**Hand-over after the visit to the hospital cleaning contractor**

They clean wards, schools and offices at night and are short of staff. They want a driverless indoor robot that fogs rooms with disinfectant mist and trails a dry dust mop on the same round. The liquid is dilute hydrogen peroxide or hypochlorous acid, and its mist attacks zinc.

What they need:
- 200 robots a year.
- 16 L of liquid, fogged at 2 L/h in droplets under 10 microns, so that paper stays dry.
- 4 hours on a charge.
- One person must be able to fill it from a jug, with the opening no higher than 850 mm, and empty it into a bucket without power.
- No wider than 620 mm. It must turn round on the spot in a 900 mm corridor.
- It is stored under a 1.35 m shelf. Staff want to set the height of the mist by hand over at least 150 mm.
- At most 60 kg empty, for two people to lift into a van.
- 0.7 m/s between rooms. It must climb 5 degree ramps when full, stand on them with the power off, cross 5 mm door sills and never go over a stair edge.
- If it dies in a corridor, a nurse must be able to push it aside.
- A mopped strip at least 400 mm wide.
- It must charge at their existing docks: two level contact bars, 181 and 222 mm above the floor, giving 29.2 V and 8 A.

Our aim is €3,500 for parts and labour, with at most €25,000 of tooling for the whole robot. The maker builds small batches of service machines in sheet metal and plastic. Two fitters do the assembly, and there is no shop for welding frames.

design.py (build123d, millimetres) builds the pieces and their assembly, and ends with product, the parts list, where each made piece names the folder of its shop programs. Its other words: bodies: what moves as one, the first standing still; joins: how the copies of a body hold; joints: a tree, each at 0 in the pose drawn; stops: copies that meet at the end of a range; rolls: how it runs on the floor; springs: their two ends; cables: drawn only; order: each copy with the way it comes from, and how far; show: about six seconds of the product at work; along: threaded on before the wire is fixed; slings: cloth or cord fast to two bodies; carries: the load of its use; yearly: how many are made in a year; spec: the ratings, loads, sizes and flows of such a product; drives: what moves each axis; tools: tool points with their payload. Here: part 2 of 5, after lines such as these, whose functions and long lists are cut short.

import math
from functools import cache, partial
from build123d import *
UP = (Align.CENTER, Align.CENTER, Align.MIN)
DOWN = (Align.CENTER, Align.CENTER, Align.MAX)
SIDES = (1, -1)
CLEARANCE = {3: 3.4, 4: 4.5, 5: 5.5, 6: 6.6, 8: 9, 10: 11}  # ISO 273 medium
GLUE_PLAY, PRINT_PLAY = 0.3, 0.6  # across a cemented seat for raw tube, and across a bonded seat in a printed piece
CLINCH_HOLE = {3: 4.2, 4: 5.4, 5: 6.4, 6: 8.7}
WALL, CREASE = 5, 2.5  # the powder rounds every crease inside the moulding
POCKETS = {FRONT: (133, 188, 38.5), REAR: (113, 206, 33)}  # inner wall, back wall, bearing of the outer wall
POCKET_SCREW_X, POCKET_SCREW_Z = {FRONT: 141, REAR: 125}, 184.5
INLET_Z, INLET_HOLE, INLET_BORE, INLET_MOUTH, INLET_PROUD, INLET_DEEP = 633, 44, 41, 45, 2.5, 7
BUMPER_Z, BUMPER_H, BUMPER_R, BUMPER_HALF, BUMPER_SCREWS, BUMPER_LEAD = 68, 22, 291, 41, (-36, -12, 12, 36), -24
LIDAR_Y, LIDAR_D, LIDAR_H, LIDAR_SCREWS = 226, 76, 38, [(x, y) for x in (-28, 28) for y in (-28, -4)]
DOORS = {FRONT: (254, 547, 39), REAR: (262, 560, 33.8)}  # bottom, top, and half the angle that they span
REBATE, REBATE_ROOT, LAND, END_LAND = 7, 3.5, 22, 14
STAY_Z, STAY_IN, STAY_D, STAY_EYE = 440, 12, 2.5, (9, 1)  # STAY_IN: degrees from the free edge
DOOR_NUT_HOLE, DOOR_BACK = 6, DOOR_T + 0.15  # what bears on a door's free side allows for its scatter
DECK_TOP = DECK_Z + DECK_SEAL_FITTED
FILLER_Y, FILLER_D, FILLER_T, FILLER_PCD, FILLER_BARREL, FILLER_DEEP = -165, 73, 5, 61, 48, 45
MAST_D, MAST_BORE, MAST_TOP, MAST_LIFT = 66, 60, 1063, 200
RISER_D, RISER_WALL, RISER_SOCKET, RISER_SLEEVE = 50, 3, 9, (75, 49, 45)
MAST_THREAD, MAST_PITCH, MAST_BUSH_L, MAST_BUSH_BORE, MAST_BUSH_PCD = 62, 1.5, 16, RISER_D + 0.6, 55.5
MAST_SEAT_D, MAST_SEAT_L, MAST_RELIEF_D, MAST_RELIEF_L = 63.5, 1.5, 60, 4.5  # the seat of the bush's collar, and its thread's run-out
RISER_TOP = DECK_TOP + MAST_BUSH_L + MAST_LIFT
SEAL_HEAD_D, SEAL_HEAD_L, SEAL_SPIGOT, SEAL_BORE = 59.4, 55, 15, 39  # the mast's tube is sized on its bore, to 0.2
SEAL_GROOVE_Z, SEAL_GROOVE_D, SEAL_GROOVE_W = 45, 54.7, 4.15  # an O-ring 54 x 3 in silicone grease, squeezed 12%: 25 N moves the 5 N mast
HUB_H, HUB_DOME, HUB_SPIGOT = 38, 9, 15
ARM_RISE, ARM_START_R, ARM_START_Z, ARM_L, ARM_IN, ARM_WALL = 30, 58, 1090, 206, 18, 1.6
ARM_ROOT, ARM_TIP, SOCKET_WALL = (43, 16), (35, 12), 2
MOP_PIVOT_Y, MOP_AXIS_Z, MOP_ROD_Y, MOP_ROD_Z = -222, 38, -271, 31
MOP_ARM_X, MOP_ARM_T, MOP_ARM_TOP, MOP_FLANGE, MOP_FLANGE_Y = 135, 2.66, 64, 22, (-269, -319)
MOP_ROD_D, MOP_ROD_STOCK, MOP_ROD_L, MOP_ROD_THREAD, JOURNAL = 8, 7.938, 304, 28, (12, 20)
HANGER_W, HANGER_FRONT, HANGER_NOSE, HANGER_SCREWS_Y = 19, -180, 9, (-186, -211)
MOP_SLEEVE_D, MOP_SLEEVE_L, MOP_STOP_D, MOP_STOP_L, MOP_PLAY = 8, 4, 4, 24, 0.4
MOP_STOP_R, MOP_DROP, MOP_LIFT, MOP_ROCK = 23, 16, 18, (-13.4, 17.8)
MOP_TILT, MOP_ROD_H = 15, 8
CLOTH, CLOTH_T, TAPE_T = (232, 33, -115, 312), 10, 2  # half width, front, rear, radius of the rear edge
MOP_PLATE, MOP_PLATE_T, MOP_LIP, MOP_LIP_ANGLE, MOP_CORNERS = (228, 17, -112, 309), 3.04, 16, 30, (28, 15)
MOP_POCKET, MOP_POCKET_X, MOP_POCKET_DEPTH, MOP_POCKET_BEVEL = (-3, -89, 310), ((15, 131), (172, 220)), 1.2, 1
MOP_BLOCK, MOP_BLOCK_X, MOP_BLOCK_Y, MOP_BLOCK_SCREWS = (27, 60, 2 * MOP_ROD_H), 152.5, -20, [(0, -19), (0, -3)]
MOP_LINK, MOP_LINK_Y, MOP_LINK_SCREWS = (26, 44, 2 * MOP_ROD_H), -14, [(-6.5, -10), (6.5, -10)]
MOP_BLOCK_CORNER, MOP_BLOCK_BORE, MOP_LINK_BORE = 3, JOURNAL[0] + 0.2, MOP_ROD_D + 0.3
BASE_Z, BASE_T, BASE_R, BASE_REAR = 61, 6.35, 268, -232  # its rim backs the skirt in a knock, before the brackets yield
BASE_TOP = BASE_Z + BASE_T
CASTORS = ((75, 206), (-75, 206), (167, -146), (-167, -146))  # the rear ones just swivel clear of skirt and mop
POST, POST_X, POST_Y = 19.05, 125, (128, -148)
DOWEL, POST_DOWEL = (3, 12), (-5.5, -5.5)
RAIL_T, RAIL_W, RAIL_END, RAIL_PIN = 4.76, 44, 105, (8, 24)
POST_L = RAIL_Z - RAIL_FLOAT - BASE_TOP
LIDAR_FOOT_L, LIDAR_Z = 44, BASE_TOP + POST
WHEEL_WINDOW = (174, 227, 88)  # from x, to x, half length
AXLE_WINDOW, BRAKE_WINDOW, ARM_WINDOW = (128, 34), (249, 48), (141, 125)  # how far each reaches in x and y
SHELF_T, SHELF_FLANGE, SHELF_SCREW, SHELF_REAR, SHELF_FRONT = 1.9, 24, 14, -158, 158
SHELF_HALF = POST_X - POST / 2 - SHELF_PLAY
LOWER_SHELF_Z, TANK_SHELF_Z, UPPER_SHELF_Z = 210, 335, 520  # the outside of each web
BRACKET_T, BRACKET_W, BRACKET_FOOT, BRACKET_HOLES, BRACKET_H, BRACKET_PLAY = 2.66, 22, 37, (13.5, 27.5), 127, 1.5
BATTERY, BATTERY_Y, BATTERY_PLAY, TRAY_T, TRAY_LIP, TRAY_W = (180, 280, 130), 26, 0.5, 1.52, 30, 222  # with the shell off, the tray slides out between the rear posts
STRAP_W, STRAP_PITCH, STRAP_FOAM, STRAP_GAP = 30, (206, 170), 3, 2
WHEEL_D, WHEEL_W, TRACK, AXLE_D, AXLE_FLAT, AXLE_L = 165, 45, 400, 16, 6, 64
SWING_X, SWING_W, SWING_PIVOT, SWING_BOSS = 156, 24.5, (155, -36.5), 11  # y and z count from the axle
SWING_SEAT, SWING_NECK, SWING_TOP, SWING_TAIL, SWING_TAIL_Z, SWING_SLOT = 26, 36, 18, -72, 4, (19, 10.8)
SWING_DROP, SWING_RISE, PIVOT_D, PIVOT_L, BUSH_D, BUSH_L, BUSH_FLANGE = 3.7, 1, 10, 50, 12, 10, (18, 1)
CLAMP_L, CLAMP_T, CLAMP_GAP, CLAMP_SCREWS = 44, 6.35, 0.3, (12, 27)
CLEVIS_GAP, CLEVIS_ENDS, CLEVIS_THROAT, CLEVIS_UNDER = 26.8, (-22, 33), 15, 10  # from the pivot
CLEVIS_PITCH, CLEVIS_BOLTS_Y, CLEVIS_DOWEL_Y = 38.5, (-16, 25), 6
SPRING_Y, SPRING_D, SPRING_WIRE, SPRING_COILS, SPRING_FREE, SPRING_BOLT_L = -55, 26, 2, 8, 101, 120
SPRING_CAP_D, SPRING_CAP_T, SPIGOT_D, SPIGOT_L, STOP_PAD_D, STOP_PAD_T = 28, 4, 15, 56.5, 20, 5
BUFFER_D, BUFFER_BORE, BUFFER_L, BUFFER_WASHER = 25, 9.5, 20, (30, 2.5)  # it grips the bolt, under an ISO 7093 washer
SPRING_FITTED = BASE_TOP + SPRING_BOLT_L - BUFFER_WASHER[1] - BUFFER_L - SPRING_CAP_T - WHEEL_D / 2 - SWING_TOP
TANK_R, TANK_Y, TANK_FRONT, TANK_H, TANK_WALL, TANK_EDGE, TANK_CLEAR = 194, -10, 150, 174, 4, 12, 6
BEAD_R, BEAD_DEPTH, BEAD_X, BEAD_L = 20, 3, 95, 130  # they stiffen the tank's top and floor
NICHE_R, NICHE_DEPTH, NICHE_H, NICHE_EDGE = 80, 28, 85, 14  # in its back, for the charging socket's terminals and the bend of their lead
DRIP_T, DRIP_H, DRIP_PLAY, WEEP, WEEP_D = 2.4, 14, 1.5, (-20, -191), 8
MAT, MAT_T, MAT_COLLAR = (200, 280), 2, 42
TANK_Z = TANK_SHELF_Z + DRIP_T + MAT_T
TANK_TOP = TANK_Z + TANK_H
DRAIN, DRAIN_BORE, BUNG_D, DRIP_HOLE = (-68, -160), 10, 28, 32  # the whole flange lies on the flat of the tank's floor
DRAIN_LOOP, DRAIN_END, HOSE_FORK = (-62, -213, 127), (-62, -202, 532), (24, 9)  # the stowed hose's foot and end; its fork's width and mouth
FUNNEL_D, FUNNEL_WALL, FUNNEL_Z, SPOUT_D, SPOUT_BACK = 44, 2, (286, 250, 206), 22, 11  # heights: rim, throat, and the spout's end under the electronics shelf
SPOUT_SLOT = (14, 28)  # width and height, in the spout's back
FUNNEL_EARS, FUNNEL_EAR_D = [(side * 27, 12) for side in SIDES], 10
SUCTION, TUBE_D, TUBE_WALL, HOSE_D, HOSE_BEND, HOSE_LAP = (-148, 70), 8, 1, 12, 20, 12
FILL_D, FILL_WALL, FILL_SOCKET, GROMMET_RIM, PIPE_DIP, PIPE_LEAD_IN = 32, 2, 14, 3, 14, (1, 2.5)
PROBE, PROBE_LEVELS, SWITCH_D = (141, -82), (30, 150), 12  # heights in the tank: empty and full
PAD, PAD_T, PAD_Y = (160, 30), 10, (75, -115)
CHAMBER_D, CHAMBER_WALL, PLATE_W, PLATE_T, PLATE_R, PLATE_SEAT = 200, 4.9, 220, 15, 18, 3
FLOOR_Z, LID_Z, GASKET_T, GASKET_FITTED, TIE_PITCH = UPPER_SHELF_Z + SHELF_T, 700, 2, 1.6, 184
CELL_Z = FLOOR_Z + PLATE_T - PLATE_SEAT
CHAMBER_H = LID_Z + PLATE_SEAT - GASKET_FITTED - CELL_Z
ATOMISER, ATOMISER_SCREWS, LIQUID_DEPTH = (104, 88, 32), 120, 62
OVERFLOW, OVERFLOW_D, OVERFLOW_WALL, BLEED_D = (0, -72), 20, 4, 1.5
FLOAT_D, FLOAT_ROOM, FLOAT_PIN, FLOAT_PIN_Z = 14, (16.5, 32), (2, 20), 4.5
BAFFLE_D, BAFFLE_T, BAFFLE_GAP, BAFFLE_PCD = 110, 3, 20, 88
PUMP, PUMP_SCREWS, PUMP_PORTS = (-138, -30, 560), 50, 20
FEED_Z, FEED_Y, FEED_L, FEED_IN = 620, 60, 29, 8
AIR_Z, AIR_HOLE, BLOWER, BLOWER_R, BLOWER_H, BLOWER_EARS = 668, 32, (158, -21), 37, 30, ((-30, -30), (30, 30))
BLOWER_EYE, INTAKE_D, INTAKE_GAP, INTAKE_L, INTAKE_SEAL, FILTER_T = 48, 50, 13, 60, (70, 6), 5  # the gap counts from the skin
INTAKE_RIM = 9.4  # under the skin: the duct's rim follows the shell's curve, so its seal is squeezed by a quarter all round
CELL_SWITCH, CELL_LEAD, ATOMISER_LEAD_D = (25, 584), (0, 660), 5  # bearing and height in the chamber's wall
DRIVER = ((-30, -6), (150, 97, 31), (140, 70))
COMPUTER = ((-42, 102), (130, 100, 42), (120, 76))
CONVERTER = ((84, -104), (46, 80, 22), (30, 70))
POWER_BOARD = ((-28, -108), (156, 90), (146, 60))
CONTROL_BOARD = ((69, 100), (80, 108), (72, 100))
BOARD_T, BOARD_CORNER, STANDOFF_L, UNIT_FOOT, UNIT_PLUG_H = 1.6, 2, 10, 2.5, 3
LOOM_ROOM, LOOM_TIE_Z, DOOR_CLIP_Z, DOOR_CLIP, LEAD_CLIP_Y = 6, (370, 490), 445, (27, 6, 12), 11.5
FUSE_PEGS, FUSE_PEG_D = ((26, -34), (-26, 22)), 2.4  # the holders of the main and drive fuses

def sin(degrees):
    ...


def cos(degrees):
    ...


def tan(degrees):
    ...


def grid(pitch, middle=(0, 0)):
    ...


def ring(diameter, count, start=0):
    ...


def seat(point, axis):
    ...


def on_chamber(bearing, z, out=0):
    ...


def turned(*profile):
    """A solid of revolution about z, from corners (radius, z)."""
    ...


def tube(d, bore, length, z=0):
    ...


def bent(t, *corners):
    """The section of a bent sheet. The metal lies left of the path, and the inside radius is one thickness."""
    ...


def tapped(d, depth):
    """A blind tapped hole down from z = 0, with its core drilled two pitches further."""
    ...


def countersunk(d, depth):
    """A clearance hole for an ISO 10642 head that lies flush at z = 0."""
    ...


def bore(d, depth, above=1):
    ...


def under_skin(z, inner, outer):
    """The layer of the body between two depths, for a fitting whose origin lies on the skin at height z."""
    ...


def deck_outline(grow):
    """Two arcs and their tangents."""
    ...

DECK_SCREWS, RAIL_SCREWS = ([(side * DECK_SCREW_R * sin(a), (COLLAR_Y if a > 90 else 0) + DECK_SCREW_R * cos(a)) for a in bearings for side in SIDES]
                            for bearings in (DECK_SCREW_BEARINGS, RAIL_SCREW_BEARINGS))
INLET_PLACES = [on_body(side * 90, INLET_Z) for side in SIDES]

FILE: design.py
MAST_BUSH = [(MAST_THREAD / 2 - 1, MAST_BUSH_L), (MAST_THREAD / 2, MAST_BUSH_L - 1), (MAST_THREAD / 2, MAST_SEAT_L), *[(MAST_SEAT_D / 2 - 0.1, z) for z in (MAST_SEAT_L, 0)]]
MAST_RELIEF_TOP = MAST_SEAT_L + MAST_RELIEF_L
MAST_BUSH_KEY, MAST_BUSH_HOLES = (2, 4), [seat((x, y, 0), (0, 0, -1)) for x, y in ring(MAST_BUSH_PCD, 2)]


@cache
def make_mast_bush():
    """Screwed into the mast's foot on PTFE tape, and tightened against its collar with a pin key. It runs on the riser, and meets the seal head at full height."""
    with BuildPart() as bush:
        add(turned((MAST_BUSH_BORE / 2, MAST_BUSH_L), *MAST_BUSH, (MAST_BUSH_BORE / 2, 0)))
        add(tube(MAST_D, MAST_RELIEF_D, MAST_RELIEF_L, MAST_SEAT_L), mode=Mode.SUBTRACT)
        add([place * bore(*MAST_BUSH_KEY) for place in MAST_BUSH_HOLES], mode=Mode.SUBTRACT)
    return bush.part


RISER_Z = LID_Z + PLATE_T - RISER_SOCKET


@cache
def make_riser():
    return tube(RISER_D, RISER_D - 2 * RISER_WALL, RISER_TOP - RISER_Z)


SEAL_SPIGOT_D = RISER_D - 2 * RISER_WALL - GLUE_PLAY


@cache
def make_seal_head():
    """Tops the riser and carries the O-ring on which the mast slides."""
    outer, spigot = SEAL_HEAD_D / 2, SEAL_SPIGOT_D / 2
    with BuildPart() as head:
        add(turned((SEAL_BORE / 2, -SEAL_SPIGOT), (spigot - 0.5, -SEAL_SPIGOT), (spigot, 0.5 - SEAL_SPIGOT), (spigot, 0), (outer, 0),
                   (outer, SEAL_HEAD_L - 4), (outer - 1.5, SEAL_HEAD_L), (SEAL_BORE / 2, SEAL_HEAD_L)))
        add(tube(SEAL_HEAD_D + 1, SEAL_GROOVE_D, SEAL_GROOVE_W, SEAL_GROOVE_Z - SEAL_GROOVE_W / 2), mode=Mode.SUBTRACT)
    return head.part


ARM_PLACES = [Rot(0, 0, 45 + 90 * k) * Pos(0, ARM_START_R, ARM_START_Z - MAST_TOP) * Rot(ARM_RISE - 90, 0, 0) for k in range(4)]  # the sockets' mouths


def arm_body(grow, start, end):
    """The arm's flat taper between two places along it, which count from the socket's mouth."""
    with BuildPart() as body:
        for z in (start, end):
            share = (z + ARM_IN) / (ARM_L + ARM_IN)
            with BuildSketch(Plane.XY.offset(z)):
                SlotOverall(*[root + (tip - root) * share + 2 * grow for root, tip in zip(ARM_ROOT, ARM_TIP)])
        loft(ruled=True)
    return body.part


@cache
def make_spray_arm():
    with BuildPart() as arm:
        add(arm_body(0, -ARM_IN, ARM_L))
        add(arm_body(-ARM_WALL, -ARM_IN, ARM_L), mode=Mode.SUBTRACT)
    return arm.part


def hub_dome(radius, low, high):
    with BuildPart() as dome:
        with BuildSketch(Plane.XZ):
            with BuildLine():
                Polyline((0, high), (0, low), (radius, low), (radius, high - HUB_DOME))
                TangentArc((0, high), (radius, high - HUB_DOME), tangent=(1, 0))
            make_face()
        revolve(axis=Axis.Z)
        fillet(dome.edges().filter_by(GeomType.CIRCLE).filter_by(lambda e: abs(e.radius - radius) < 0.01).sort_by(Axis.Z)[-1], 5)
    return dome.part


@cache
def make_spray_hub():
    spigot = (MAST_BORE - PRINT_PLAY) / 2
    with BuildPart() as hub:
        add(hub_dome(MAST_D / 2, 0, HUB_H))
        for place in ARM_PLACES:
            with BuildSketch(Plane(place)):
                SlotOverall(*[size + 2 * SOCKET_WALL for size in ARM_ROOT])
            extrude(amount=-45)
        split(bisect_by=Plane.XY)
        add(turned((0, 1), (spigot, 1), (spigot, 1 - HUB_SPIGOT), (spigot - 1, -HUB_SPIGOT), (0, -HUB_SPIGOT)))
        add(hub_dome(MAST_BORE / 2 - 3, -HUB_SPIGOT - 1, HUB_H - 3), mode=Mode.SUBTRACT)
        for place in ARM_PLACES:
            for grow, depth in ((PRINT_PLAY / 2, ARM_IN), (-ARM_WALL, 40)):
                with BuildSketch(Plane(place)):
                    SlotOverall(*[size + 2 * grow for size in ARM_ROOT])
                extrude(amount=-depth, mode=Mode.SUBTRACT)
    return hub.part


# ---------------------------------------------------------------- mop

def mop_outline(half, front, rear, radius):
    end = rear + radius - math.sqrt(radius ** 2 - half ** 2)
    with BuildSketch() as outline:
        with BuildLine():
            Polyline((half, end), (half, front), (-half, front), (-half, end))
            ThreePointArc((-half, end), (0, rear), (half, end))
        make_face()
        fillet(outline.vertices().group_by(Axis.Y)[0], MOP_CORNERS[0])
        fillet(outline.vertices().group_by(Axis.Y)[-1], MOP_CORNERS[1])
    return outline.sketch


def mop_pockets():
    front, rear, radius = MOP_POCKET
    with BuildSketch() as pockets:
        for inner, outer in MOP_POCKET_X:
            with Locations([(side * (inner + outer) / 2, front) for side in SIDES]):
                Rectangle(outer - inner, front - rear, align=(Align.CENTER, Align.MAX))
        with Locations((0, rear + radius)):
            Circle(radius, mode=Mode.INTERSECT)
        fillet(pockets.vertices(), 2.6)
    return pockets.sketch


MOP_SCREWS = [(side * MOP_BLOCK_X, MOP_BLOCK_Y + y) for side in SIDES for _, y in MOP_BLOCK_SCREWS] + [(x, MOP_LINK_Y + y) for x, y in MOP_LINK_SCREWS]


@cache
def make_mop_plate():
    """Its origin is in its upper face, under the cross rod."""
    half, front, rear, radius = MOP_PLATE
    bend = Axis((0, front, MOP_PLATE_T), (1, 0, 0))
    ahead = Vector(0, 1, 0).rotate(Axis.X, MOP_LIP_ANGLE)
    with BuildPart() as plate:
        extrude(mop_outline(half, front + MOP_LIP, rear, radius), -MOP_PLATE_T)
        split(bisect_by=Plane.XZ.offset(-front))
        root = plate.faces().sort_by(Axis.Y)[-1]
        revolve(root, bend, MOP_LIP_ANGLE)
        extrude(root.rotate(bend, MOP_LIP_ANGLE), MOP_LIP, dir=ahead)
        fillet(plate.edges().group_by(Axis((0, 0, 0), ahead))[-1].sort_by(SortBy.LENGTH)[:2], MOP_CORNERS[1])
        extrude(mop_pockets(), -MOP_POCKET_DEPTH, mode=Mode.SUBTRACT)
        chamfer([edge for wire in plate.faces().filter_by(Plane.XY).sort_by(Axis.Z)[-1].inner_wires() for edge in wire.edges()], MOP_POCKET_BEVEL)
        add([seat((x, y, -MOP_PLATE_T), (0, 0, -1)) * countersunk(4, MOP_PLATE_T) for x, y in MOP_SCREWS], mode=Mode.SUBTRACT)
    return plate.part


@cache
def make_mop_cloth():
    with BuildPart() as cloth:
        extrude(mop_outline(*CLOTH), CLOTH_T)
    return cloth.part


def mop_bearing(size, rod_y, screws, bore_d):
    """A block on the mop plate, bored across for the cross rod."""
    with BuildPart() as block:
        with BuildSketch():
            RectangleRounded(size[0], size[1], MOP_BLOCK_CORNER)
        extrude(amount=size[2])
        chamfer(block.faces().sort_by(Axis.Z)[-1].edges(), 1)
        add([Pos(x, y, size[2]) * bore(4, size[2]) for x, y in screws], mode=Mode.SUBTRACT)
        add(seat((-size[0] / 2, rod_y, MOP_ROD_H), (-1, 0, 0)) * bore(bore_d, size[0]), mode=Mode.SUBTRACT)
    return block.part


@cache
def make_mop_block():
    return mop_bearing(MOP_BLOCK, -MOP_BLOCK_Y, MOP_BLOCK_SCREWS, MOP_BLOCK_BORE)


@cache
def make_mop_link():
    return mop_bearing(MOP_LINK, -MOP_LINK_Y, MOP_LINK_SCREWS, MOP_LINK_BORE)


@cache
def make_cross_rod():
    with BuildPart() as rod:
        Cylinder(MOP_ROD_D / 2, MOP_ROD_L, rotation=(0, 90, 0))
    return rod.part


def mop_arm():
    """The right arm; its origin is on the pivot, in its inner face. The mop rocks between its flange and the arch in its lower edge."""
    top, nose, rod = MOP_ARM_TOP - MOP_AXIS_Z, MOP_STOP_R + 9, Vector(MOP_ROD_Y - MOP_PIVOT_Y, MOP_ROD_Z - MOP_AXIS_Z)
    start, end = (y - MOP_PIVOT_Y for y in MOP_FLANGE_Y)
    bend = top - 2 * MOP_ARM_T
    with BuildPart() as arm:
        with BuildSketch(Plane.YZ) as web:
            Polygon((nose, -13), (nose, 14), (start + 22, 12), (start, bend - 3), (start, bend), (end, bend), (end, bend - 5), rod - Vector(1, 7.3), (-13, -4), (-5, -10), align=None)
            fillet([v for v in web.vertices() if v.X > 0 or v.Y < 0], 4)
            with Locations((0, 0), rod):
                Circle((MOP_SLEEVE_D + MOP_PLAY) / 2, mode=Mode.SUBTRACT)
            SlotArc(Edge.make_circle(MOP_STOP_R, start_angle=0.3 - MOP_DROP, end_angle=MOP_LIFT - 0.3), MOP_STOP_D + MOP_PLAY, mode=Mode.SUBTRACT)
        extrude(amount=MOP_ARM_T)
        extrude(Plane.XZ.offset(-start) * bent(MOP_ARM_T, (MOP_FLANGE, top), (0, top), (0, bend - 1)), start - end)
    return arm.part


@cache
def make_right_mop_arm():
    return mop_arm()


@cache
def make_left_mop_arm():
    with BuildPart() as arm:
        add(mop_arm())
        mirror(about=Plane.YZ, mode=Mode.REPLACE)
    return arm.part


HANGER_X, HANGER_TAP = MOP_ARM_X - 0.5 - HANGER_W / 2, 12


def hanger_outline():
    """Its front is cut back under the screw, where the castor swivels past."""
    top, front = BASE_Z - MOP_AXIS_Z, HANGER_FRONT - MOP_PIVOT_Y
    with BuildSketch() as outline:
        Polygon((-HANGER_NOSE, -HANGER_NOSE), (front - 10, -HANGER_NOSE), (front, HANGER_NOSE), (front, top), (-2, top), (-HANGER_NOSE, 4), align=None)
        fillet(outline.vertices().group_by(Axis.Y)[0], HANGER_NOSE - 1)
    return outline.sketch


@cache
def make_mop_hanger():
    """It takes the arm's pivot screw and stop pin, and is the same left and right."""
    with BuildPart() as hanger:
        extrude(Plane.YZ * hanger_outline(), HANGER_W / 2, both=True)
        add([seat((HANGER_W / 2, y, 0), (1, 0, 0)) * bore(d, HANGER_W) for y, d in ((0, 4), (MOP_STOP_R, MOP_STOP_D))], mode=Mode.SUBTRACT)
        add([Pos(0, y - MOP_PIVOT_Y, BASE_Z - MOP_AXIS_Z) * tapped(5, HANGER_TAP) for y in HANGER_SCREWS_Y], mode=Mode.SUBTRACT)
    return hanger.part


# ---------------------------------------------------------------- frame

POSTS = [(side * POST_X, y) for side in SIDES for y in POST_Y]
POST_PLACES = [Pos(x, y, BASE_TOP) * Rot(0, 0, 0 if x > 0 else 180) for x, y in POSTS]  # with x outward
SHELF_SCREW_Z = (LOWER_SHELF_Z + SHELF_SCREW, TANK_SHELF_Z - SHELF_SCREW, UPPER_SHELF_Z + SHELF_SCREW)
BRACKET_PLACES = [Rot(0, 0, turn) * Pos(side * POCKET_SCREW_X[turn], POCKETS[turn][1] - WALL - BRACKET_PLAY, BASE_TOP) for turn in DOORS for side in SIDES]
HANGER_SCREWS = [(side * HANGER_X, y) for side in SIDES for y in HANGER_SCREWS_Y]
BRACKET_SCREWS = [(at.X, at.Y) for place in BRACKET_PLACES for back in BRACKET_HOLES for at in [(place * Pos(0, -back, 0)).position]
                  if round(at.Y) not in HANGER_SCREWS_Y]  # each rear bracket shares a screw with its mop hanger
CLEVIS_HOLES, CLEVIS_DOWELS = ([(side * CLEVIS_PITCH / 2, y) for side in SIDES for y in rows] for rows in (CLEVIS_BOLTS_Y, [CLEVIS_DOWEL_Y]))
CLEVIS_SCREWS, CLEVIS_PINS = ([(side * SWING_X + x, SWING_PIVOT[0] + y) for side in SIDES for x, y in holes] for holes in (CLEVIS_HOLES, CLEVIS_DOWELS))
POST_PINS = [tuple((place * Pos(*POST_DOWEL)).position)[:2] for place in POST_PLACES]
LIDAR_HOLES = [(x, LIDAR_Y + y) for x, y in LIDAR_SCREWS]
LIDAR_FEET = [(x, (rear + front) / 2) for (x, rear), (_, front) in zip(LIDAR_HOLES[::2], LIDAR_HOLES[1::2])]
STRAP_SCREWS = grid(STRAP_PITCH, (0, BATTERY_Y))
SPRINGS = [(side * SWING_X, SPRING_Y) for side in SIDES]
BASE_TAPPED = {5: BRACKET_SCREWS + STRAP_SCREWS + CLEVIS_SCREWS, 8: SPRINGS, 10: list(CASTORS)}
BASE_HOLES = {DOWEL[0] + 0.1: POST_PINS + CLEVIS_PINS, CLEARANCE[3]: LIDAR_HOLES, CLEARANCE[4]: LIDAR_FEET, CLEARANCE[5]: HANGER_SCREWS, CLEARANCE[6]: POSTS}
BASE_WEEPS = {24: [WEEP, (DRAIN_LOOP[0] - 3, DRAIN_LOOP[1] + HOSE_BEND)]}  # under the drip tray's weep hole and the foot of the drain hose


def circles(holes):
    """A sketch of holes, from diameters and their places."""
    with BuildSketch() as sketch:
        for d, places in holes.items():
            with Locations(places):
                Circle(d / 2)
    return sketch.sketch


@cache
def make_base_plate():
    (inner, outer, half), (start, neck), (end, brake), (arm, front) = WHEEL_WINDOW, AXLE_WINDOW, BRAKE_WINDOW, ARM_WINDOW
    window = [(end, brake), (outer, brake), (outer, half), (inner, half), (inner, front), (arm, front), (arm, neck), (start, neck),
              (start, -neck), (inner, -neck), (inner, -half), (outer, -half), (outer, -brake), (end, -brake)]
    with BuildPart() as base:
        with BuildSketch() as outline:
            Circle(BASE_R)
            split(bisect_by=Plane.XZ.offset(-BASE_REAR), keep=Keep.BOTTOM)
            for side in SIDES:
                Polygon(*[(side * x, y) for x, y in window[::side]], align=None, mode=Mode.SUBTRACT)
            fillet(outline.vertices().filter_by(lambda v: abs(v.Y) > 1), 6)
            with Locations([(BASE_R * sin(bearing), BASE_R * cos(bearing)) for bearing in (*BUMPER_SCREWS, BUMPER_LEAD)]):
                Circle(10, mode=Mode.SUBTRACT)
            add([circles(BASE_HOLES), circles(BASE_TAPPED), circles(BASE_WEEPS)], mode=Mode.SUBTRACT)
        extrude(amount=BASE_T)
    return base.part


POST_TAP, POST_SOCKET = 16, (RAIL_PIN[0] + 1, RAIL_PIN[1] + 2)  # foot and top; the free end of an ISO 8752 pin of 8 is up to 8.8 across
POST_SCREW_PLACES = [seat((POST / 2, 0, z - BASE_TOP), (1, 0, 0)) for z in SHELF_SCREW_Z]
DOWEL_DEPTH = DOWEL[1] / 2 + 1


@cache
def make_post():
    with BuildPart() as post:
        Box(POST, POST, POST_L, align=UP)
        with Locations((0, 0, POST_L)):
            CounterSinkHole(POST_SOCKET[0] / 2, POST_SOCKET[0] / 2 + 1, POST_SOCKET[1], 90)
        add([seat((0, 0, 0), (0, 0, -1)) * tapped(6, POST_TAP), seat((*POST_DOWEL, 0), (0, 0, -1)) * bore(DOWEL[0], DOWEL_DEPTH)], mode=Mode.SUBTRACT)
        add([place * countersunk(6, POST) for place in POST_SCREW_PLACES], mode=Mode.SUBTRACT)
        add(seat((0, POST / 2, STAY_Z - BASE_TOP), (0, 1, 0)) * bore(4, POST), mode=Mode.SUBTRACT)
    return post.part


LIDAR_FOOT_HOLES = [y - LIDAR_FEET[0][1] for _, y in LIDAR_HOLES[:2]]


@cache
def make_lidar_foot():
    """Two lengths of one bar stand the lidar level on the base plate."""
    with BuildPart() as foot:
        Box(POST, LIDAR_FOOT_L, POST, align=UP)
        extrude(circles({4: [(0, 0)], CLEARANCE[3]: [(0, y) for y in LIDAR_FOOT_HOLES]}), POST, mode=Mode.SUBTRACT)
    return foot.part

def top_rail(side):
    """Screwed under the shell's ledge, it goes on and comes off with the shell. It takes three of the deck's screws, and its two pins centre the shell on the posts."""
    with BuildPart() as rail:
        with BuildSketch() as outline:
            add(deck_outline(-1))
            add(deck_outline(-1 - RAIL_W), mode=Mode.SUBTRACT)
            with Locations((side * (RAIL_END + 100), 0)):
                Rectangle(200, 500, mode=Mode.INTERSECT)
            fillet(outline.vertices().filter_by(lambda v: abs(v.X) < RAIL_END + 1), 3)
            add(circles({3: [at for at in DECK_SCREWS + RAIL_SCREWS if at[0] * side > 0], RAIL_PIN[0]: [(side * POST_X, y) for y in POST_Y]}), mode=Mode.SUBTRACT)
        extrude(amount=RAIL_T)
    return rail.part


@cache
def make_right_rail():
    return top_rail(1)


@cache
def make_left_rail():
    return top_rail(-1)


def shelf(holes, flange_holes=()):
    """A channel between the posts; its flanges point up."""
    section = bent(SHELF_T, (-SHELF_HALF, SHELF_FLANGE), (-SHELF_HALF, 0), (SHELF_HALF, 0), (SHELF_HALF, SHELF_FLANGE))
    screws = [(side, y, CLINCH_HOLE[6]) for side in SIDES for y in POST_Y]
    with BuildPart() as channel:
        extrude(Plane.XZ.offset(-SHELF_FRONT) * section, SHELF_FRONT - SHELF_REAR)
        fillet(channel.edges().filter_by(Axis.X).group_by(Axis.Z)[-1], 4)
        extrude(circles(holes), SHELF_T, mode=Mode.SUBTRACT)
        add([seat((side * SHELF_HALF, y, SHELF_SCREW), (side, 0, 0)) * bore(d, SHELF_T) for side, y, d in [*screws, *flange_holes]], mode=Mode.SUBTRACT)
    return channel.part


UNIT_SCREWS = [at for middle, _, pitch in (DRIVER, COMPUTER, CONVERTER) for at in grid(pitch, middle)]
BOARD_SCREWS = [at for middle, _, pitch in (POWER_BOARD, CONTROL_BOARD) for at in grid(pitch, middle)]
TIES = grid((TIE_PITCH, TIE_PITCH))
FUNNEL_SCREWS = [(DRAIN[0] + x, DRAIN[1] + y) for x, y in FUNNEL_EARS]
PUMP_SCREW_Y = [PUMP[1] + end * PUMP_SCREWS / 2 for end in SIDES]


@cache
def make_lower_shelf():
    return shelf({CLINCH_HOLE[4]: UNIT_SCREWS, CLINCH_HOLE[3]: BOARD_SCREWS}, [(side, side * LEAD_CLIP_Y, CLINCH_HOLE[4]) for side in SIDES])


@cache
def make_tank_shelf():
    """It is fitted with its flanges down."""
    return shelf({DRIP_HOLE + 4: [(-DRAIN[0], DRAIN[1])], CLINCH_HOLE[3]: [(-x, y) for x, y in FUNNEL_SCREWS]})


@cache
def make_upper_shelf():
    """A fork on its rear edge holds the end of the drain hose, above the liquid."""
    (x, y, _), (width, mouth) = DRAIN_END, HOSE_FORK
    with BuildPart() as channel:
        add(shelf({CLINCH_HOLE[5]: TIES, OVERFLOW_D + 4: [OVERFLOW], FILL_D + 6: [(0, FILLER_Y)]}, [(-1, along, CLINCH_HOLE[4]) for along in PUMP_SCREW_Y]))
        with BuildSketch() as fork:
            with Locations((x, SHELF_REAR)):
                Rectangle(width, SHELF_REAR - y + 7, align=(Align.CENTER, Align.MAX))
            with Locations((x, y)):
                Circle(HOSE_D / 2 - 0.1, mode=Mode.SUBTRACT)
                Rectangle(mouth, HOSE_D, align=(Align.CENTER, Align.MAX), mode=Mode.SUBTRACT)
            fillet(fork.vertices().group_by(Axis.Y)[0], 2)
        extrude(amount=SHELF_T)
    return channel.part


@cache
def make_shell_bracket():
    with BuildPart() as bracket:
        extrude(Plane.YZ * bent(BRACKET_T, (-BRACKET_FOOT, 0), (0, 0), (0, BRACKET_H)), BRACKET_W / 2, both=True)
        fillet(bracket.edges().filter_by(Axis.Y).group_by(Axis.Z)[-1], 6)
        add([Pos(0, -back, BRACKET_T) * bore(CLEARANCE[5], BRACKET_T) for back in BRACKET_HOLES], mode=Mode.SUBTRACT)
        add(seat((0, 0, POCKET_SCREW_Z - BASE_TOP), (0, 1, 0)) * bore(CLINCH_HOLE[5], BRACKET_T), mode=Mode.SUBTRACT)
    return bracket.part


@cache
def make_battery_tray():
    half = BATTERY[1] / 2 + BATTERY_PLAY + TRAY_T
    with BuildPart() as tray:
        extrude(Plane.YZ * bent(TRAY_T, (-half, TRAY_LIP), (-half, 0), (half, 0), (half, TRAY_LIP)), BATTERY[0] / 2, both=True)
        fillet(tray.edges().filter_by(Axis.Y).group_by(Axis.Z)[-1], 6)
        with BuildSketch():
            with GridLocations(0, STRAP_PITCH[1], 1, 2):
                RectangleRounded(TRAY_W, STRAP_W, 4)
        extrude(amount=TRAY_T)
        add([Pos(x, y, TRAY_T) * bore(CLEARANCE[5], TRAY_T) for x, y in grid(STRAP_PITCH)], mode=Mode.SUBTRACT)
    return tray.part


STRAP_H = BATTERY[2] + STRAP_GAP


@cache
def make_battery_strap():
    half, foot = BATTERY[0] / 2 + BATTERY_PLAY, TRAY_W / 2
    with BuildPart() as strap:
        extrude(Plane.XZ * bent(TRAY_T, (-foot, 0), (-half, 0), (-half, STRAP_H), (half, STRAP_H), (half, 0), (foot, 0)), STRAP_W / 2, both=True)
        fillet(strap.edges().filter_by(Axis.Z).filter_by(lambda e: abs(e.center().X) > foot - 1), 4)
        add([Pos(side * STRAP_PITCH[0] / 2, 0, TRAY_T) * bore(CLEARANCE[5], TRAY_T) for side in SIDES], mode=Mode.SUBTRACT)
    return strap.part


# ---------------------------------------------------------------- suspension

AXLE_Z = WHEEL_D / 2
SWING_FOOT, SWING_TAP = CLAMP_GAP - AXLE_FLAT, 14


def swing_outline():
    """The trailing arm from the side, with the groove for the motor's axle."""
    y, z = SWING_PIVOT
    with BuildSketch() as outline:
        with BuildLine():
            Polyline((y, z + SWING_BOSS), (y - SWING_NECK, z + SWING_BOSS), (SWING_SEAT + 4, SWING_TOP), (SWING_TAIL, SWING_TOP), (SWING_TAIL, SWING_TAIL_Z),
                     (-SWING_SEAT - 12, SWING_TAIL_Z), (-SWING_SEAT, SWING_FOOT), (SWING_SEAT, SWING_FOOT), (y - SWING_NECK - 10, z - SWING_BOSS), (y, z - SWING_BOSS))
            ThreePointArc((y, z - SWING_BOSS), (y + SWING_BOSS, z), (y, z + SWING_BOSS))
        make_face()
        fillet(outline.vertices().group_by(Axis.X)[0], 3)
        fillet(outline.vertices().filter_by(lambda v: SWING_TAIL + 10 < v.X < y - 1), 8)
        with Locations((0, AXLE_D / 2)):
            SlotOverall(40, AXLE_D + 0.1, rotation=90, align=(Align.MAX, Align.CENTER), mode=Mode.SUBTRACT)
    return outline.sketch


def swing_slot():
    with BuildSketch() as slot:
        with Locations((0, SPRING_Y)):
            SlotOverall(*SWING_SLOT, rotation=90)
    return slot.sketch


@cache
def make_swing_arm():
    with BuildPart() as arm:
        extrude(Plane.YZ * swing_outline(), SWING_W / 2, both=True)
        add(seat((SWING_W / 2, *SWING_PIVOT), (1, 0, 0)) * bore(BUSH_D, SWING_W), mode=Mode.SUBTRACT)
        chamfer(arm.edges(Select.LAST).filter_by(GeomType.CIRCLE), 0.4)
        extrude(swing_slot(), SWING_TOP, mode=Mode.SUBTRACT)
        add([seat((x, y, SWING_FOOT), (0, 0, -1)) * tapped(5, SWING_TAP) for x, y in grid(CLAMP_SCREWS)], mode=Mode.SUBTRACT)
    return arm.part


@cache
def make_axle_clamp():
    """It bears on the axle's flat alone. Its four screws take 1.2 N m each, which gives 4.8 kN and holds 25 N m, twice the motor's peak."""
    with BuildPart() as clamp:
        with BuildSketch():
            RectangleRounded(SWING_W, CLAMP_L, 3)
            add(circles({CLEARANCE[5]: grid(CLAMP_SCREWS)}), mode=Mode.SUBTRACT)
        extrude(amount=-CLAMP_T)
    return clamp.part


CLEVIS_TOP, CLEVIS_LEAD_IN = BASE_Z - AXLE_Z - SWING_PIVOT[1], PIVOT_D + 0.8


def clevis_outline():
    """A fork that opens to the rear, from above."""
    (rear, front), outer, inner = CLEVIS_ENDS, PIVOT_L / 2, CLEVIS_GAP / 2
    half = [(inner, CLEVIS_THROAT), (inner, rear), (outer, rear), (outer, front)]
    with BuildSketch() as outline:
        Polygon(*half, *[(-x, y) for x, y in half[::-1]], align=None)
        for y, radius in ((rear, 1), (CLEVIS_THROAT, 6), (front, 3)):
            fillet(outline.vertices().filter_by(lambda v: abs(v.Y - y) < 0.01), radius)
    return outline.sketch


@cache
def make_clevis():
    """It hangs under the base plate; its origin is on the pivot, whose shoulder lies in both cheeks, reamed in line."""
    with BuildPart() as clevis:
        with BuildSketch(Plane.XY.offset(-CLEVIS_UNDER)):
            add(clevis_outline())
            add(circles({CLEARANCE[5]: CLEVIS_HOLES}), mode=Mode.SUBTRACT)
        extrude(amount=CLEVIS_UNDER + CLEVIS_TOP)
        with Locations([seat((side * PIVOT_L / 2, 0, 0), (side, 0, 0)) for side in SIDES]):
            CounterSinkHole(PIVOT_D / 2, CLEVIS_LEAD_IN / 2, PIVOT_L / 2, 90)
        add([Pos(x, y, CLEVIS_TOP) * bore(DOWEL[0], DOWEL_DEPTH) for x, y in CLEVIS_DOWELS], mode=Mode.SUBTRACT)
    return clevis.part


@cache
def make_spring():
    return tube(SPRING_D, SPRING_D - 2 * SPRING_WIRE, SPRING_FITTED)


SPRING_PILOT = SPRING_D / 2 - SPRING_WIRE - 0.2
SPRING_CAP = [(SPRING_CAP_D / 2, SPRING_CAP_T), (SPRING_CAP_D / 2, 0), (SPRING_PILOT, 0), (SPRING_PILOT, -6), (SPIGOT_D / 2, -SPIGOT_L)]
SPRING_CAP_BORE = PIVOT_D + 0.2


@cache
def make_spring_cap():
    """Its tapered spigot guides the spring as it leans. Once the wheel has risen 2.7, the arm meets it and bears on the rubber buffer, so the wheel props a leaning robot."""
    return turned((SPRING_CAP_BORE / 2, SPRING_CAP_T), *SPRING_CAP, (SPRING_CAP_BORE / 2, -SPIGOT_L))


@cache
def make_stop_pad():
    return tube(STOP_PAD_D, PIVOT_D - 0.4, STOP_PAD_T)


# ---------------------------------------------------------------- tank and mist chamber

def grommet_hole(d):
    return d + 2 * GROMMET_RIM


def tank_outline(grow):
    """A circle with a flat front and a notch for each post."""
    clear = POST / 2 + TANK_CLEAR - grow
    half, front, rear = POST_X - clear, POST_Y[0] - clear, POST_Y[1] + clear
    with BuildSketch() as outline:
        with Locations(Pos(0, TANK_Y) * Rot(0, 0, 90)):
            Circle(TANK_R + grow)
        Polygon((-250, front), (-250, rear), (-half, rear), (-half, -250), (half, -250), (half, rear), (250, rear), (250, front), align=None, mode=Mode.INTERSECT)
        Rectangle(2 * half, TANK_FRONT + grow, align=(Align.CENTER, Align.MIN))
        notches = [v for v in outline.vertices() if abs(abs(v.X) - half) < 0.01 and rear - 1 < v.Y < front + 1]
        fillet([v for v in outline.vertices() if v not in notches], TANK_EDGE + 2 + grow)
        fillet([v for v in outline.vertices() if any((Vector(v) - Vector(notch)).length < 0.01 for notch in notches)], 8 - grow)
    return outline.sketch


def tank_bead(inset):
    with BuildPart() as bead:
        with BuildSketch():
            SlotCenterToCenter(BEAD_L, 2 * (BEAD_R + inset), rotation=90)
            split(bisect_by=Plane.YZ)
        revolve(axis=Axis.Y)
    return bead.part


def tank_niche(inset):
    """It is open below, so the mould's lower half draws."""
    with BuildPart() as niche:
        with BuildSketch(Plane.XZ):
            SlotCenterToCenter(2 * NICHE_H, 2 * (NICHE_R + inset), rotation=90)
            split(bisect_by=Plane.YZ)
        revolve(axis=Axis.Z)
    return Pos(0, TANK_Y - TANK_R + NICHE_DEPTH - NICHE_R) * niche.part


def tank_form(inset):
    with BuildPart() as form:
        extrude(Pos(0, 0, inset) * tank_outline(-inset), TANK_H - 2 * inset)
        add(tank_niche(inset), mode=Mode.SUBTRACT)
        fillet(form.edges(Select.NEW).filter_by(lambda e: e.center().Z > inset + 1), NICHE_EDGE - inset)
        fillet([edge for face in form.faces().filter_by(Plane.XY) for edge in face.edges()], TANK_EDGE - inset)
        with Locations([(0, TANK_Y, z) for z in (BEAD_DEPTH - BEAD_R, TANK_H + BEAD_R - BEAD_DEPTH)]):
            with Locations(Rot(0, 0, 90), *(Pos(side * BEAD_X, 0) for side in SIDES)):
                add(tank_bead(inset), mode=Mode.SUBTRACT)
    return form.part


TANK_PORTS = [((0, FILLER_Y), FILL_D), (OVERFLOW, OVERFLOW_D), (SUCTION, TUBE_D), (PROBE, FILL_D)]
TANK_HOLES = [*[(grommet_hole(d), [Pos(*at, TANK_H)]) for at, d in TANK_PORTS], (DRAIN_BORE, [seat((*DRAIN, 0), (0, 0, -1))])]


@cache
def make_tank():
    """It holds 16 litres up to the foot of the fill pipe; the upper float switch trips at 15. Only the welded drain lies under the liquid."""
    with BuildPart() as tank:
        add(tank_form(0))
        add(tank_form(TANK_WALL), mode=Mode.SUBTRACT)
        add([place * bore(d, TANK_WALL + 2) for d, places in TANK_HOLES for place in places], mode=Mode.SUBTRACT)
    return tank.part


def drip_form(inset, height):
    with BuildPart() as form:
        extrude(Pos(0, 0, inset) * tank_outline(DRIP_PLAY + DRIP_T - inset + inset * tan(3)), height - inset, taper=-3)
        fillet(form.faces().sort_by(Axis.Z)[0].edges(), 2 * DRIP_T + 1 - inset)
    return form.part


DRIP_HOLES = ((DRAIN, DRIP_HOLE), (WEEP, WEEP_D))


@cache
def make_drip_tray():
    with BuildPart() as tray:
        add(drip_form(0, DRIP_H))
        add(drip_form(DRIP_T, DRIP_H + 1), mode=Mode.SUBTRACT)
        add([Pos(*at, DRIP_T) * bore(d, DRIP_T) for at, d in DRIP_HOLES], mode=Mode.SUBTRACT)
    return tray.part


@cache
def make_tank_mat():
    """The tank stands on it, over the shelf alone. Drips leave by the weep hole, behind the boards; what passes its collar falls into the drain funnel."""
    with BuildPart() as mat:
        with BuildSketch():
            with Locations((0, TANK_Y)):
                RectangleRounded(*MAT, 10)
            with Locations((DRAIN[0], DRAIN[1] + MAT_COLLAR / 2)):
                SlotOverall(2 * MAT_COLLAR, MAT_COLLAR, rotation=90)
            add(circles({BUNG_D + 2: [DRAIN]}), mode=Mode.SUBTRACT)
        extrude(amount=MAT_T)
    return mat.part


def funnel_form(inset, top):
    rim, throat, end = FUNNEL_Z
    with BuildPart() as form:
        for z, y, d in ((top, 0, FUNNEL_D), (rim - 2, 0, FUNNEL_D), (throat, -SPOUT_BACK, SPOUT_D), (end, -SPOUT_BACK, SPOUT_D)):
            with BuildSketch(Plane.XY.offset(z)):
                with Locations((0, y)):
                    Circle(d / 2 - inset)
        loft(ruled=True)
    return form.part


FUNNEL_SEAT = TANK_SHELF_Z - STANDOFF_L


@cache
def make_drain_funnel():
    """It catches what leaks from the drain's weld, thread and barb or comes through the tray's hole, and leads it down the hose to below the
    electronics. Its front wall rises to the tank shelf, and its back is open for the valve's handle. The hose swings back through the slot in
    its spout, and the battery slides out beneath both. Its origin is on the floor under the drain."""
    top = TANK_SHELF_Z - SHELF_T - 0.5
    with BuildPart() as funnel:
        add(funnel_form(0, top))
        with BuildSketch(Plane.XY.offset(FUNNEL_SEAT)):
            SlotCenterPoint((0, FUNNEL_EARS[0][1]), FUNNEL_EARS[0], FUNNEL_EAR_D)
            add(circles({CLEARANCE[3]: FUNNEL_EARS}), mode=Mode.SUBTRACT)
        extrude(amount=-FUNNEL_WALL)
        add(funnel_form(FUNNEL_WALL, top), mode=Mode.SUBTRACT)
        with Locations((0, -4, FUNNEL_Z[0])):
            Box(2 * FUNNEL_D, FUNNEL_D, top, align=(Align.CENTER, Align.MAX, Align.MIN), mode=Mode.SUBTRACT)
        with BuildSketch(Plane.XZ.offset(SPOUT_BACK)):
            with Locations((0, FUNNEL_Z[2])):
                SlotOverall(2 * SPOUT_SLOT[1], SPOUT_SLOT[0], rotation=90)
        extrude(amount=SPOUT_D, mode=Mode.SUBTRACT)
    return funnel.part


@cache
def make_tank_pad():
    with BuildPart() as pad:
        with BuildSketch():
            RectangleRounded(*PAD, 5)
        extrude(amount=PAD_T)
    return pad.part


PIPE_FOOT = TANK_TOP - PIPE_DIP
DIP_TUBE_Z = TANK_Z + TANK_WALL + 5


FILL_L, OVERFLOW_L = DECK_TOP - FILLER_DEEP + FILL_SOCKET - PIPE_FOOT, CELL_Z + LIQUID_DEPTH - PIPE_FOOT


def pipe_nose(d):
    """The taper that leads a pipe into its grommet."""
    return [(d / 2 - PIPE_LEAD_IN[0], 0), (d / 2, PIPE_LEAD_IN[1])]


@cache
def make_fill_pipe():
    inside = FILL_D / 2 - FILL_WALL
    return turned((inside, 0), *pipe_nose(FILL_D), (FILL_D / 2, FILL_L), (inside, FILL_L))


@cache
def make_dip_tube():
    return tube(TUBE_D, TUBE_D - 2 * TUBE_WALL, PUMP[2] - HOSE_BEND - DIP_TUBE_Z)


@cache
def make_feed_spigot():
    return tube(TUBE_D, TUBE_D - 2 * TUBE_WALL, FEED_L)


BLEED_Z = CELL_Z + 2 - PIPE_FOOT


@cache
def make_overflow_pipe():
    """Its top sets the depth over the discs; the bleed hole empties the chamber at rest. It is the tank's only vent: when the tank
    is full, a ball in its foot floats up to a seat, so that more liquid backs up in the filler neck, in sight, and none climbs to the blower."""
    inside, room, seat_z = OVERFLOW_D / 2 - OVERFLOW_WALL, FLOAT_ROOM[0] / 2, FLOAT_ROOM[1]
    with BuildPart() as pipe:
        add(turned((room, 0), *pipe_nose(OVERFLOW_D), (OVERFLOW_D / 2, OVERFLOW_L), (inside, OVERFLOW_L), (inside, seat_z), (room, seat_z)))
        add(seat((0, OVERFLOW_D / 2, FLOAT_PIN_Z), (0, 1, 0)) * bore(FLOAT_PIN[0], OVERFLOW_D), mode=Mode.SUBTRACT)
        add(seat((0, OVERFLOW_D / 2, BLEED_Z), (0, 1, 0)) * bore(BLEED_D, 2 * OVERFLOW_WALL), mode=Mode.SUBTRACT)
    return pipe.part


SEAT_D, PLATE_TAP = CHAMBER_D + 2 * GLUE_PLAY, 8
ATOMISER_HOLES = [(side * ATOMISER_SCREWS / 2, 0) for side in SIDES]
BAFFLE_SCREWS = ring(BAFFLE_PCD, 3, 90)


def plate_outline():
    with BuildSketch() as outline:
        RectangleRounded(PLATE_W, PLATE_W, PLATE_R)
    return outline.sketch


def chamber_plate(screws, holes):
    """Floor or lid, with the seat for the wall upward."""
    with BuildPart() as plate:
        extrude(plate_outline(), PLATE_T)
        add(Pos(0, 0, PLATE_T) * bore(SEAT_D, PLATE_SEAT), mode=Mode.SUBTRACT)
        extrude(circles({CLEARANCE[5]: TIES, **holes}), PLATE_T, mode=Mode.SUBTRACT)
        add([Pos(x, y, PLATE_T - PLATE_SEAT) * tapped(3, PLATE_TAP) for x, y in screws], mode=Mode.SUBTRACT)
    return plate.part


@cache
def make_chamber_floor():
    return chamber_plate(ATOMISER_HOLES, {OVERFLOW_D + GLUE_PLAY: [OVERFLOW]})


@cache
def make_chamber_lid():
    """It is fitted with its seat down."""
    with BuildPart() as lid:
        add(chamber_plate(BAFFLE_SCREWS, {RISER_D - 2 * RISER_WALL: [(0, 0)]}))
        Cylinder((RISER_D + GLUE_PLAY) / 2, RISER_SOCKET, align=UP, mode=Mode.SUBTRACT)
    return lid.part


FEED_X = PUMP[0] + PUMP_PORTS / 2
FEED_PLACE = on_chamber(math.degrees(math.atan2(FEED_X, FEED_Y)), FEED_Z)
CHAMBER_HOLES = [(TUBE_D + GLUE_PLAY, [FEED_PLACE]), (AIR_HOLE, [on_chamber(90, AIR_Z)]), (grommet_hole(SWITCH_D), [on_chamber(*CELL_SWITCH)]),
                 (grommet_hole(ATOMISER_LEAD_D), [on_chamber(*CELL_LEAD)])]


@cache
def make_chamber_wall():
    with BuildPart() as wall:
        add(tube(CHAMBER_D, CHAMBER_D - 2 * CHAMBER_WALL, CHAMBER_H))
        add([Pos(0, 0, -CELL_Z) * place * bore(d, 2 * CHAMBER_WALL) for d, places in CHAMBER_HOLES for place in places], mode=Mode.SUBTRACT)
    return wall.part


@cache
def make_lid_gasket():
    return tube(CHAMBER_D, CHAMBER_D - 14, GASKET_T)


@cache
def make_baffle():
    """Large drops strike it and fall back."""
    with BuildPart() as baffle:
        with BuildSketch():
            Circle(BAFFLE_D / 2)
            add(circles({CLEARANCE[3]: BAFFLE_SCREWS}), mode=Mode.SUBTRACT)
        extrude(amount=BAFFLE_T)
    return baffle.part


BLOWER_MOUTH = BLOWER[0] - BLOWER_R - 0.5


def intake_ring(inner, outer):
    """A ring round the air inlet, between two depths under the skin."""
    with BuildPart() as layer:
        add(tube(INTAKE_SEAL[0], INTAKE_D, -2 * INTAKE_GAP))
        add(under_skin(INLET_Z, inner, outer), mode=Mode.INTERSECT)
    return layer.part


@cache
def make_intake_seal():
    return intake_ring(-INTAKE_RIM, INTAKE_SEAL[1] - INTAKE_RIM)


@cache
def make_air_duct():
    """Carries the blower, feeds it from the right air inlet alone, and leads its air into the chamber; its origin is on the chamber's axis."""
    half, wall_r = BLOWER_H / 2, CHAMBER_D / 2
    ears = [(BLOWER[0] + x, BLOWER[1] + y) for x, y in BLOWER_EARS]
    inlet = Pos(0, 0, -AIR_Z) * INLET_PLACES[0]
    intake, rim = inlet * Pos(0, 0, -INTAKE_GAP), inlet * intake_ring(-INTAKE_GAP - 2, -INTAKE_RIM)
    eye, well = Pos(*BLOWER, -half), AIR_Z - half - INLET_Z + INTAKE_D / 2 + 5
    trunk, passage = (split(intake * bore(d, length, 0), Plane.XY.offset(top), Keep.BOTTOM) for d, length, top in ((INTAKE_D + 1, INTAKE_L, -half), (INTAKE_D - 3, INTAKE_L - 2, -half - 3)))
    with BuildPart() as duct:
        with Locations((wall_r - 4, 0, 0)):
            Box(BLOWER_MOUTH + 8 - wall_r, BLOWER_H + 10, BLOWER_H + 8, align=(Align.MIN, Align.CENTER, Align.CENTER))
        with BuildSketch(Plane.XY.offset(-half)):
            Polygon((BLOWER_MOUTH - 6, half + 5), (BLOWER_MOUTH - 6, -half - 5), (ears[0][0] - 6, ears[0][1] - 6), (ears[0][0] + 6, ears[0][1] - 6),
                    (ears[1][0] + 6, ears[1][1] - 30), (ears[1][0] + 6, half + 5), align=None)
        extrude(amount=-3)
        add([eye * bore(BLOWER_EYE + 4, well + 2, 0), trunk, intake * bore(INTAKE_D + 4, FILTER_T + 2, 0), rim])
        add([eye * bore(BLOWER_EYE, well), passage, intake * bore(INTAKE_D, FILTER_T)], mode=Mode.SUBTRACT)
        with Locations([(x, y, -half) for x, y in ears]):
            Cylinder(4, 9, align=DOWN)
        Cylinder(wall_r + 0.1, 60, mode=Mode.SUBTRACT)
        add(seat((wall_r - CHAMBER_WALL - 1, 0, 0), (-1, 0, 0)) * bore(AIR_HOLE - PRINT_PLAY, 10, 0))
        add(seat((wall_r - CHAMBER_WALL - 1, 0, 0), (-1, 0, 0)) * bore(AIR_HOLE - 3, 20), mode=Mode.SUBTRACT)
        with Locations((wall_r + 4, 0, 0)):
            Box(30, BLOWER_H - 4, BLOWER_H - 4, align=(Align.MIN, Align.CENTER, Align.CENTER), mode=Mode.SUBTRACT)
        with Locations((BLOWER_MOUTH, 0, -half)):
            Box(30, BLOWER_H + 0.6, BLOWER_H + 0.3, align=(Align.MIN, Align.CENTER, Align.MIN), mode=Mode.SUBTRACT)
        with Locations((*BLOWER, -half)):
            Cylinder(BLOWER_R + 0.3, BLOWER_H + 0.3, align=UP, mode=Mode.SUBTRACT)
        add([Pos(x, y, -half) * bore(2.3, 9) for x, y in ears], mode=Mode.SUBTRACT)
    return duct.part


def bare_board(board, holes):
    _, size, pitch = board
    with BuildPart() as laminate:
        with BuildSketch():
            RectangleRounded(*size, BOARD_CORNER)
            add(circles({3.2: grid(pitch), **holes}), mode=Mode.SUBTRACT)
        extrude(amount=BOARD_T)
    return laminate.part


@cache
def make_power_board():
    return bare_board(POWER_BOARD, {FUSE_PEG_D: FUSE_PEGS})


@cache
def make_control_board():
    return bare_board(CONTROL_BOARD, {})


# ---------------------------------------------------------------- bought: fasteners

BUTTON_HEADS = {2.5: (4.7, 1.4), 3: (5.7, 1.65), 4: (7.6, 2.2), 5: (9.5, 2.75), 6: (10.5, 3.3)}
CAP_HEADS = {5: (8.5, 5), 6: (10, 6)}
HEX_KEYS = {2.5: 1.5, 3: 2, 4: 2.5, 5: 3, 6: 4}
TAPPING_HEADS = {2.2: (4.2, 1.8), 2.9: (5.5, 2.4), 3.9: (7.5, 2.8)}
NUTS = {2.5: (5, 2), 3: (5.5, 2.4), 4: (7, 3.2), 5: (8, 4.7), 8: (13, 6.8), 10: (16, 8.4)}  # across flats, height
LOCK_NUT_H = {3: 4, 5: 6.2, 8: 9.2}
CLINCH_NUTS = {3: (6.3, 1.5), 4: (7.9, 2), 5: (8.7, 2), 6: (11, 4)}


def hexagon(across, height, z=0):
    with BuildPart() as prism:
        with BuildSketch(Plane.XY.offset(z)):
            RegularPolygon(across / 2, 6, major_radius=False)
        extrude(amount=height)
    return prism.part


def shank(d, length):
    return [(0, -length), (0.4 * d, -length), (d / 2, 0.1 * d - length)]


def socket_screw(profile, key, top, depth):
    with BuildPart() as screw:
        add(turned(*profile, (0, top)))
        add(hexagon(key, -depth, top), mode=Mode.SUBTRACT)
    return screw.part


@cache
def make_button_screw(d, length):
    head, high = BUTTON_HEADS[d]
    dome = [(head / 2, 0), (head / 2, 0.15 * high), (0.45 * head, 0.42 * high), (0.34 * head, 0.78 * high), (0.22 * head, high)]
    return socket_screw([*shank(d, length), (d / 2, 0), *dome], HEX_KEYS[d], high, 0.6 * high)


@cache
def make_cap_screw(d, length):
    head, high = CAP_HEADS[d]
    return socket_screw([*shank(d, length), (d / 2, 0), (head / 2, 0), (head / 2, high - 0.5), (head / 2 - 0.5, high)], d - 1, high, 0.55 * high)


@cache
def make_hex_bolt(d, length):
    with BuildPart() as bolt:
        add([make_rod(d, length), hexagon(NUTS[d][0], 0.7 * d)])
    return bolt.part


@cache
def make_countersunk_screw(d, length):
    return socket_screw([*shank(d, length), (d / 2, -0.62 * d), (1.12 * d, 0)], HEX_KEYS[d], 0, 0.38 * d)


@cache
def make_shoulder_screw(length):
    d, thread, threaded, head, high = PIVOT_D, 8, 13, 16, 7  # ISO 7379
    return socket_screw([*shank(thread, threaded), (thread / 2, 0), (d / 2, 0), (d / 2, length), (head / 2, length), (head / 2, length + high)], d / 2, length + high, 0.6 * high)


@cache
def make_tapping_screw(d, length):
    head, high = TAPPING_HEADS[d]
    with BuildPart() as screw:
        add(turned((0, -length), (0.1 * d, -length), (d / 2, 0.8 * d - length), (d / 2, 0), (head / 2, 0), (head / 2, 0.55 * high), (0.33 * head, high), (0, high)))
        with Locations(Pos(0, 0, high), Pos(0, 0, high) * Rot(0, 0, 90)):
            Box(0.55 * head, 0.12 * head, high, mode=Mode.SUBTRACT)
    return screw.part


@cache
def make_rod(d, length):
    return turned(*shank(d, length), (d / 2, 0), (0, 0))


@cache
def make_spring_pin(d, length):
    with BuildPart() as pin:
        add(turned((0.3 * d, 0), (d / 2 - 0.3, 0), (d / 2, 0.7), (d / 2, length - 0.7), (d / 2 - 0.3, length), (0.3 * d, length)))
        Box(d, 0.4, length, align=(Align.MIN, Align.CENTER, Align.MIN), mode=Mode.SUBTRACT)
    return pin.part


@cache
def make_panel_nut(d, across, height):
    with BuildPart() as nut:
        add(hexagon(across, height))
        add(Pos(0, 0, height) * bore(d, height), mode=Mode.SUBTRACT)
    return nut.part


def make_nut(d):
    return make_panel_nut(d, *NUTS[d])


@cache
def make_lock_nut(d):
    across, height = NUTS[d]
    with BuildPart() as nut:
        add([make_nut(d), tube(0.94 * across, d, LOCK_NUT_H[d] - height, height)])
    return nut.part


@cache
def make_washer(d, outside, t):
    return tube(outside, d + 0.3, t)


@cache
def make_clinch_nut(d):
    body, high = CLINCH_NUTS[d]
    return turned((d / 2, -0.9), (CLINCH_HOLE[d] / 2, -0.9), (CLINCH_HOLE[d] / 2, 0), (body / 2, 0), (body / 2, high), (d / 2, high))


@cache
def make_standoff():
    return tube(CLINCH_HOLE[3], 3, STANDOFF_L)


@cache
def make_weld_stud():
    return turned((0, 0), (2.75, 0), (2.75, 1), (2, 1), (2, 16), (0, 16))


@cache
def make_door_nut():
    """A rivet nut, as set; its head is the spacer that the door is drawn against."""
    head, hole = REBATE - DOOR_BACK, DOOR_NUT_HOLE / 2
    return turned((2, head), (4.5, head), (4.5, 0), (hole, 0), (hole, -WALL - 0.1), (4.2, -WALL - 0.1), (4.2, -WALL - 1.3), (hole, -WALL - 1.3), (hole, -WALL - 6), (2, -WALL - 6))


@cache
def make_pivot_bush():
    flange, t = BUSH_FLANGE
    return turned((PIVOT_D / 2 + 0.03, t), (flange / 2, t), (flange / 2, 0), (BUSH_D / 2 + 0.02, 0), (BUSH_D / 2 + 0.02, t + 0.8 - BUSH_L), (BUSH_D / 2 - 0.3, t - BUSH_L), (PIVOT_D / 2 + 0.03, t - BUSH_L))


@cache
def make_buffer():
    return tube(BUFFER_D, BUFFER_BORE, BUFFER_L)


@cache
def make_journal():
    return tube(JOURNAL[0], MOP_ROD_D, JOURNAL[1])


@cache
def make_baffle_spacer():
    return tube(6, 3.2, BAFFLE_GAP)


@cache
def make_pivot_sleeve():
    return tube(MOP_SLEEVE_D, 4.3, MOP_SLEEVE_L)


@cache
def make_o_ring():
    with BuildPart() as o_ring:
        Torus(SEAL_GROOVE_D / 2 + 1.5, 1.5)
    return o_ring.part


@cache
def make_grommet(d, wall):
    hole, rim = grommet_hole(d) / 2 + 0.4, grommet_hole(d) / 2 + GROMMET_RIM
    return turned((d / 2 - 0.3, 0.5), (d / 2 + 1.2, GROMMET_RIM), (rim, GROMMET_RIM), (rim, 0), (hole, 0), (hole, -wall), (hole + 1.5, -wall),
                  (hole - 1, -wall - GROMMET_RIM), (d / 2 - 0.3, -wall - GROMMET_RIM))


TIE_W, TIE_T, TIE_HEAD = 3.6, 1.2, (6.4, 6.2, 4.6)

@cache
def make_hose_tie():
    """Drawn tight round a hose that runs along y."""
    r, (long, wide, high) = HOSE_D / 2 - 0.3, TIE_HEAD
    with BuildPart() as tie:
        with Locations((-r - TIE_T / 2, 0, -r - high / 2)):
            Box(long, wide, high)
            fillet(tie.edges().filter_by(Axis.Z), long / 5)
            fillet(tie.faces().sort_by(Axis.Z)[0].edges(), TIE_T / 3)
            Box(2 * TIE_T, TIE_W + 0.6, high, mode=Mode.SUBTRACT)
            Box(TIE_T, TIE_W, high)
        with BuildSketch(Plane.XZ):
            for radius, mode in ((r + TIE_T, Mode.ADD), (r, Mode.SUBTRACT)):
                Circle(radius, mode=mode)
                Rectangle(radius, radius, align=(Align.MAX, Align.MAX), mode=mode)
        extrude(amount=TIE_W / 2, both=True)
    return tie.part


@cache
def make_loom_tie():
    """It runs round a post and the cables on its +x face."""
    with BuildPart() as tie:
        with BuildSketch() as loop:
            with Locations((LOOM_ROOM / 2, 0)):
                Rectangle(POST + LOOM_ROOM, POST)
            offset(amount=TIE_T)
            with Locations((LOOM_ROOM / 2, 0)):
                Rectangle(POST + LOOM_ROOM, POST, mode=Mode.SUBTRACT)
        extrude(amount=TIE_W / 2, both=True)
        with Locations((POST / 2 + LOOM_ROOM, 0, 0)):
            Box(4, 5, 5, align=(Align.MIN, Align.CENTER, Align.CENTER))
    return tie.part
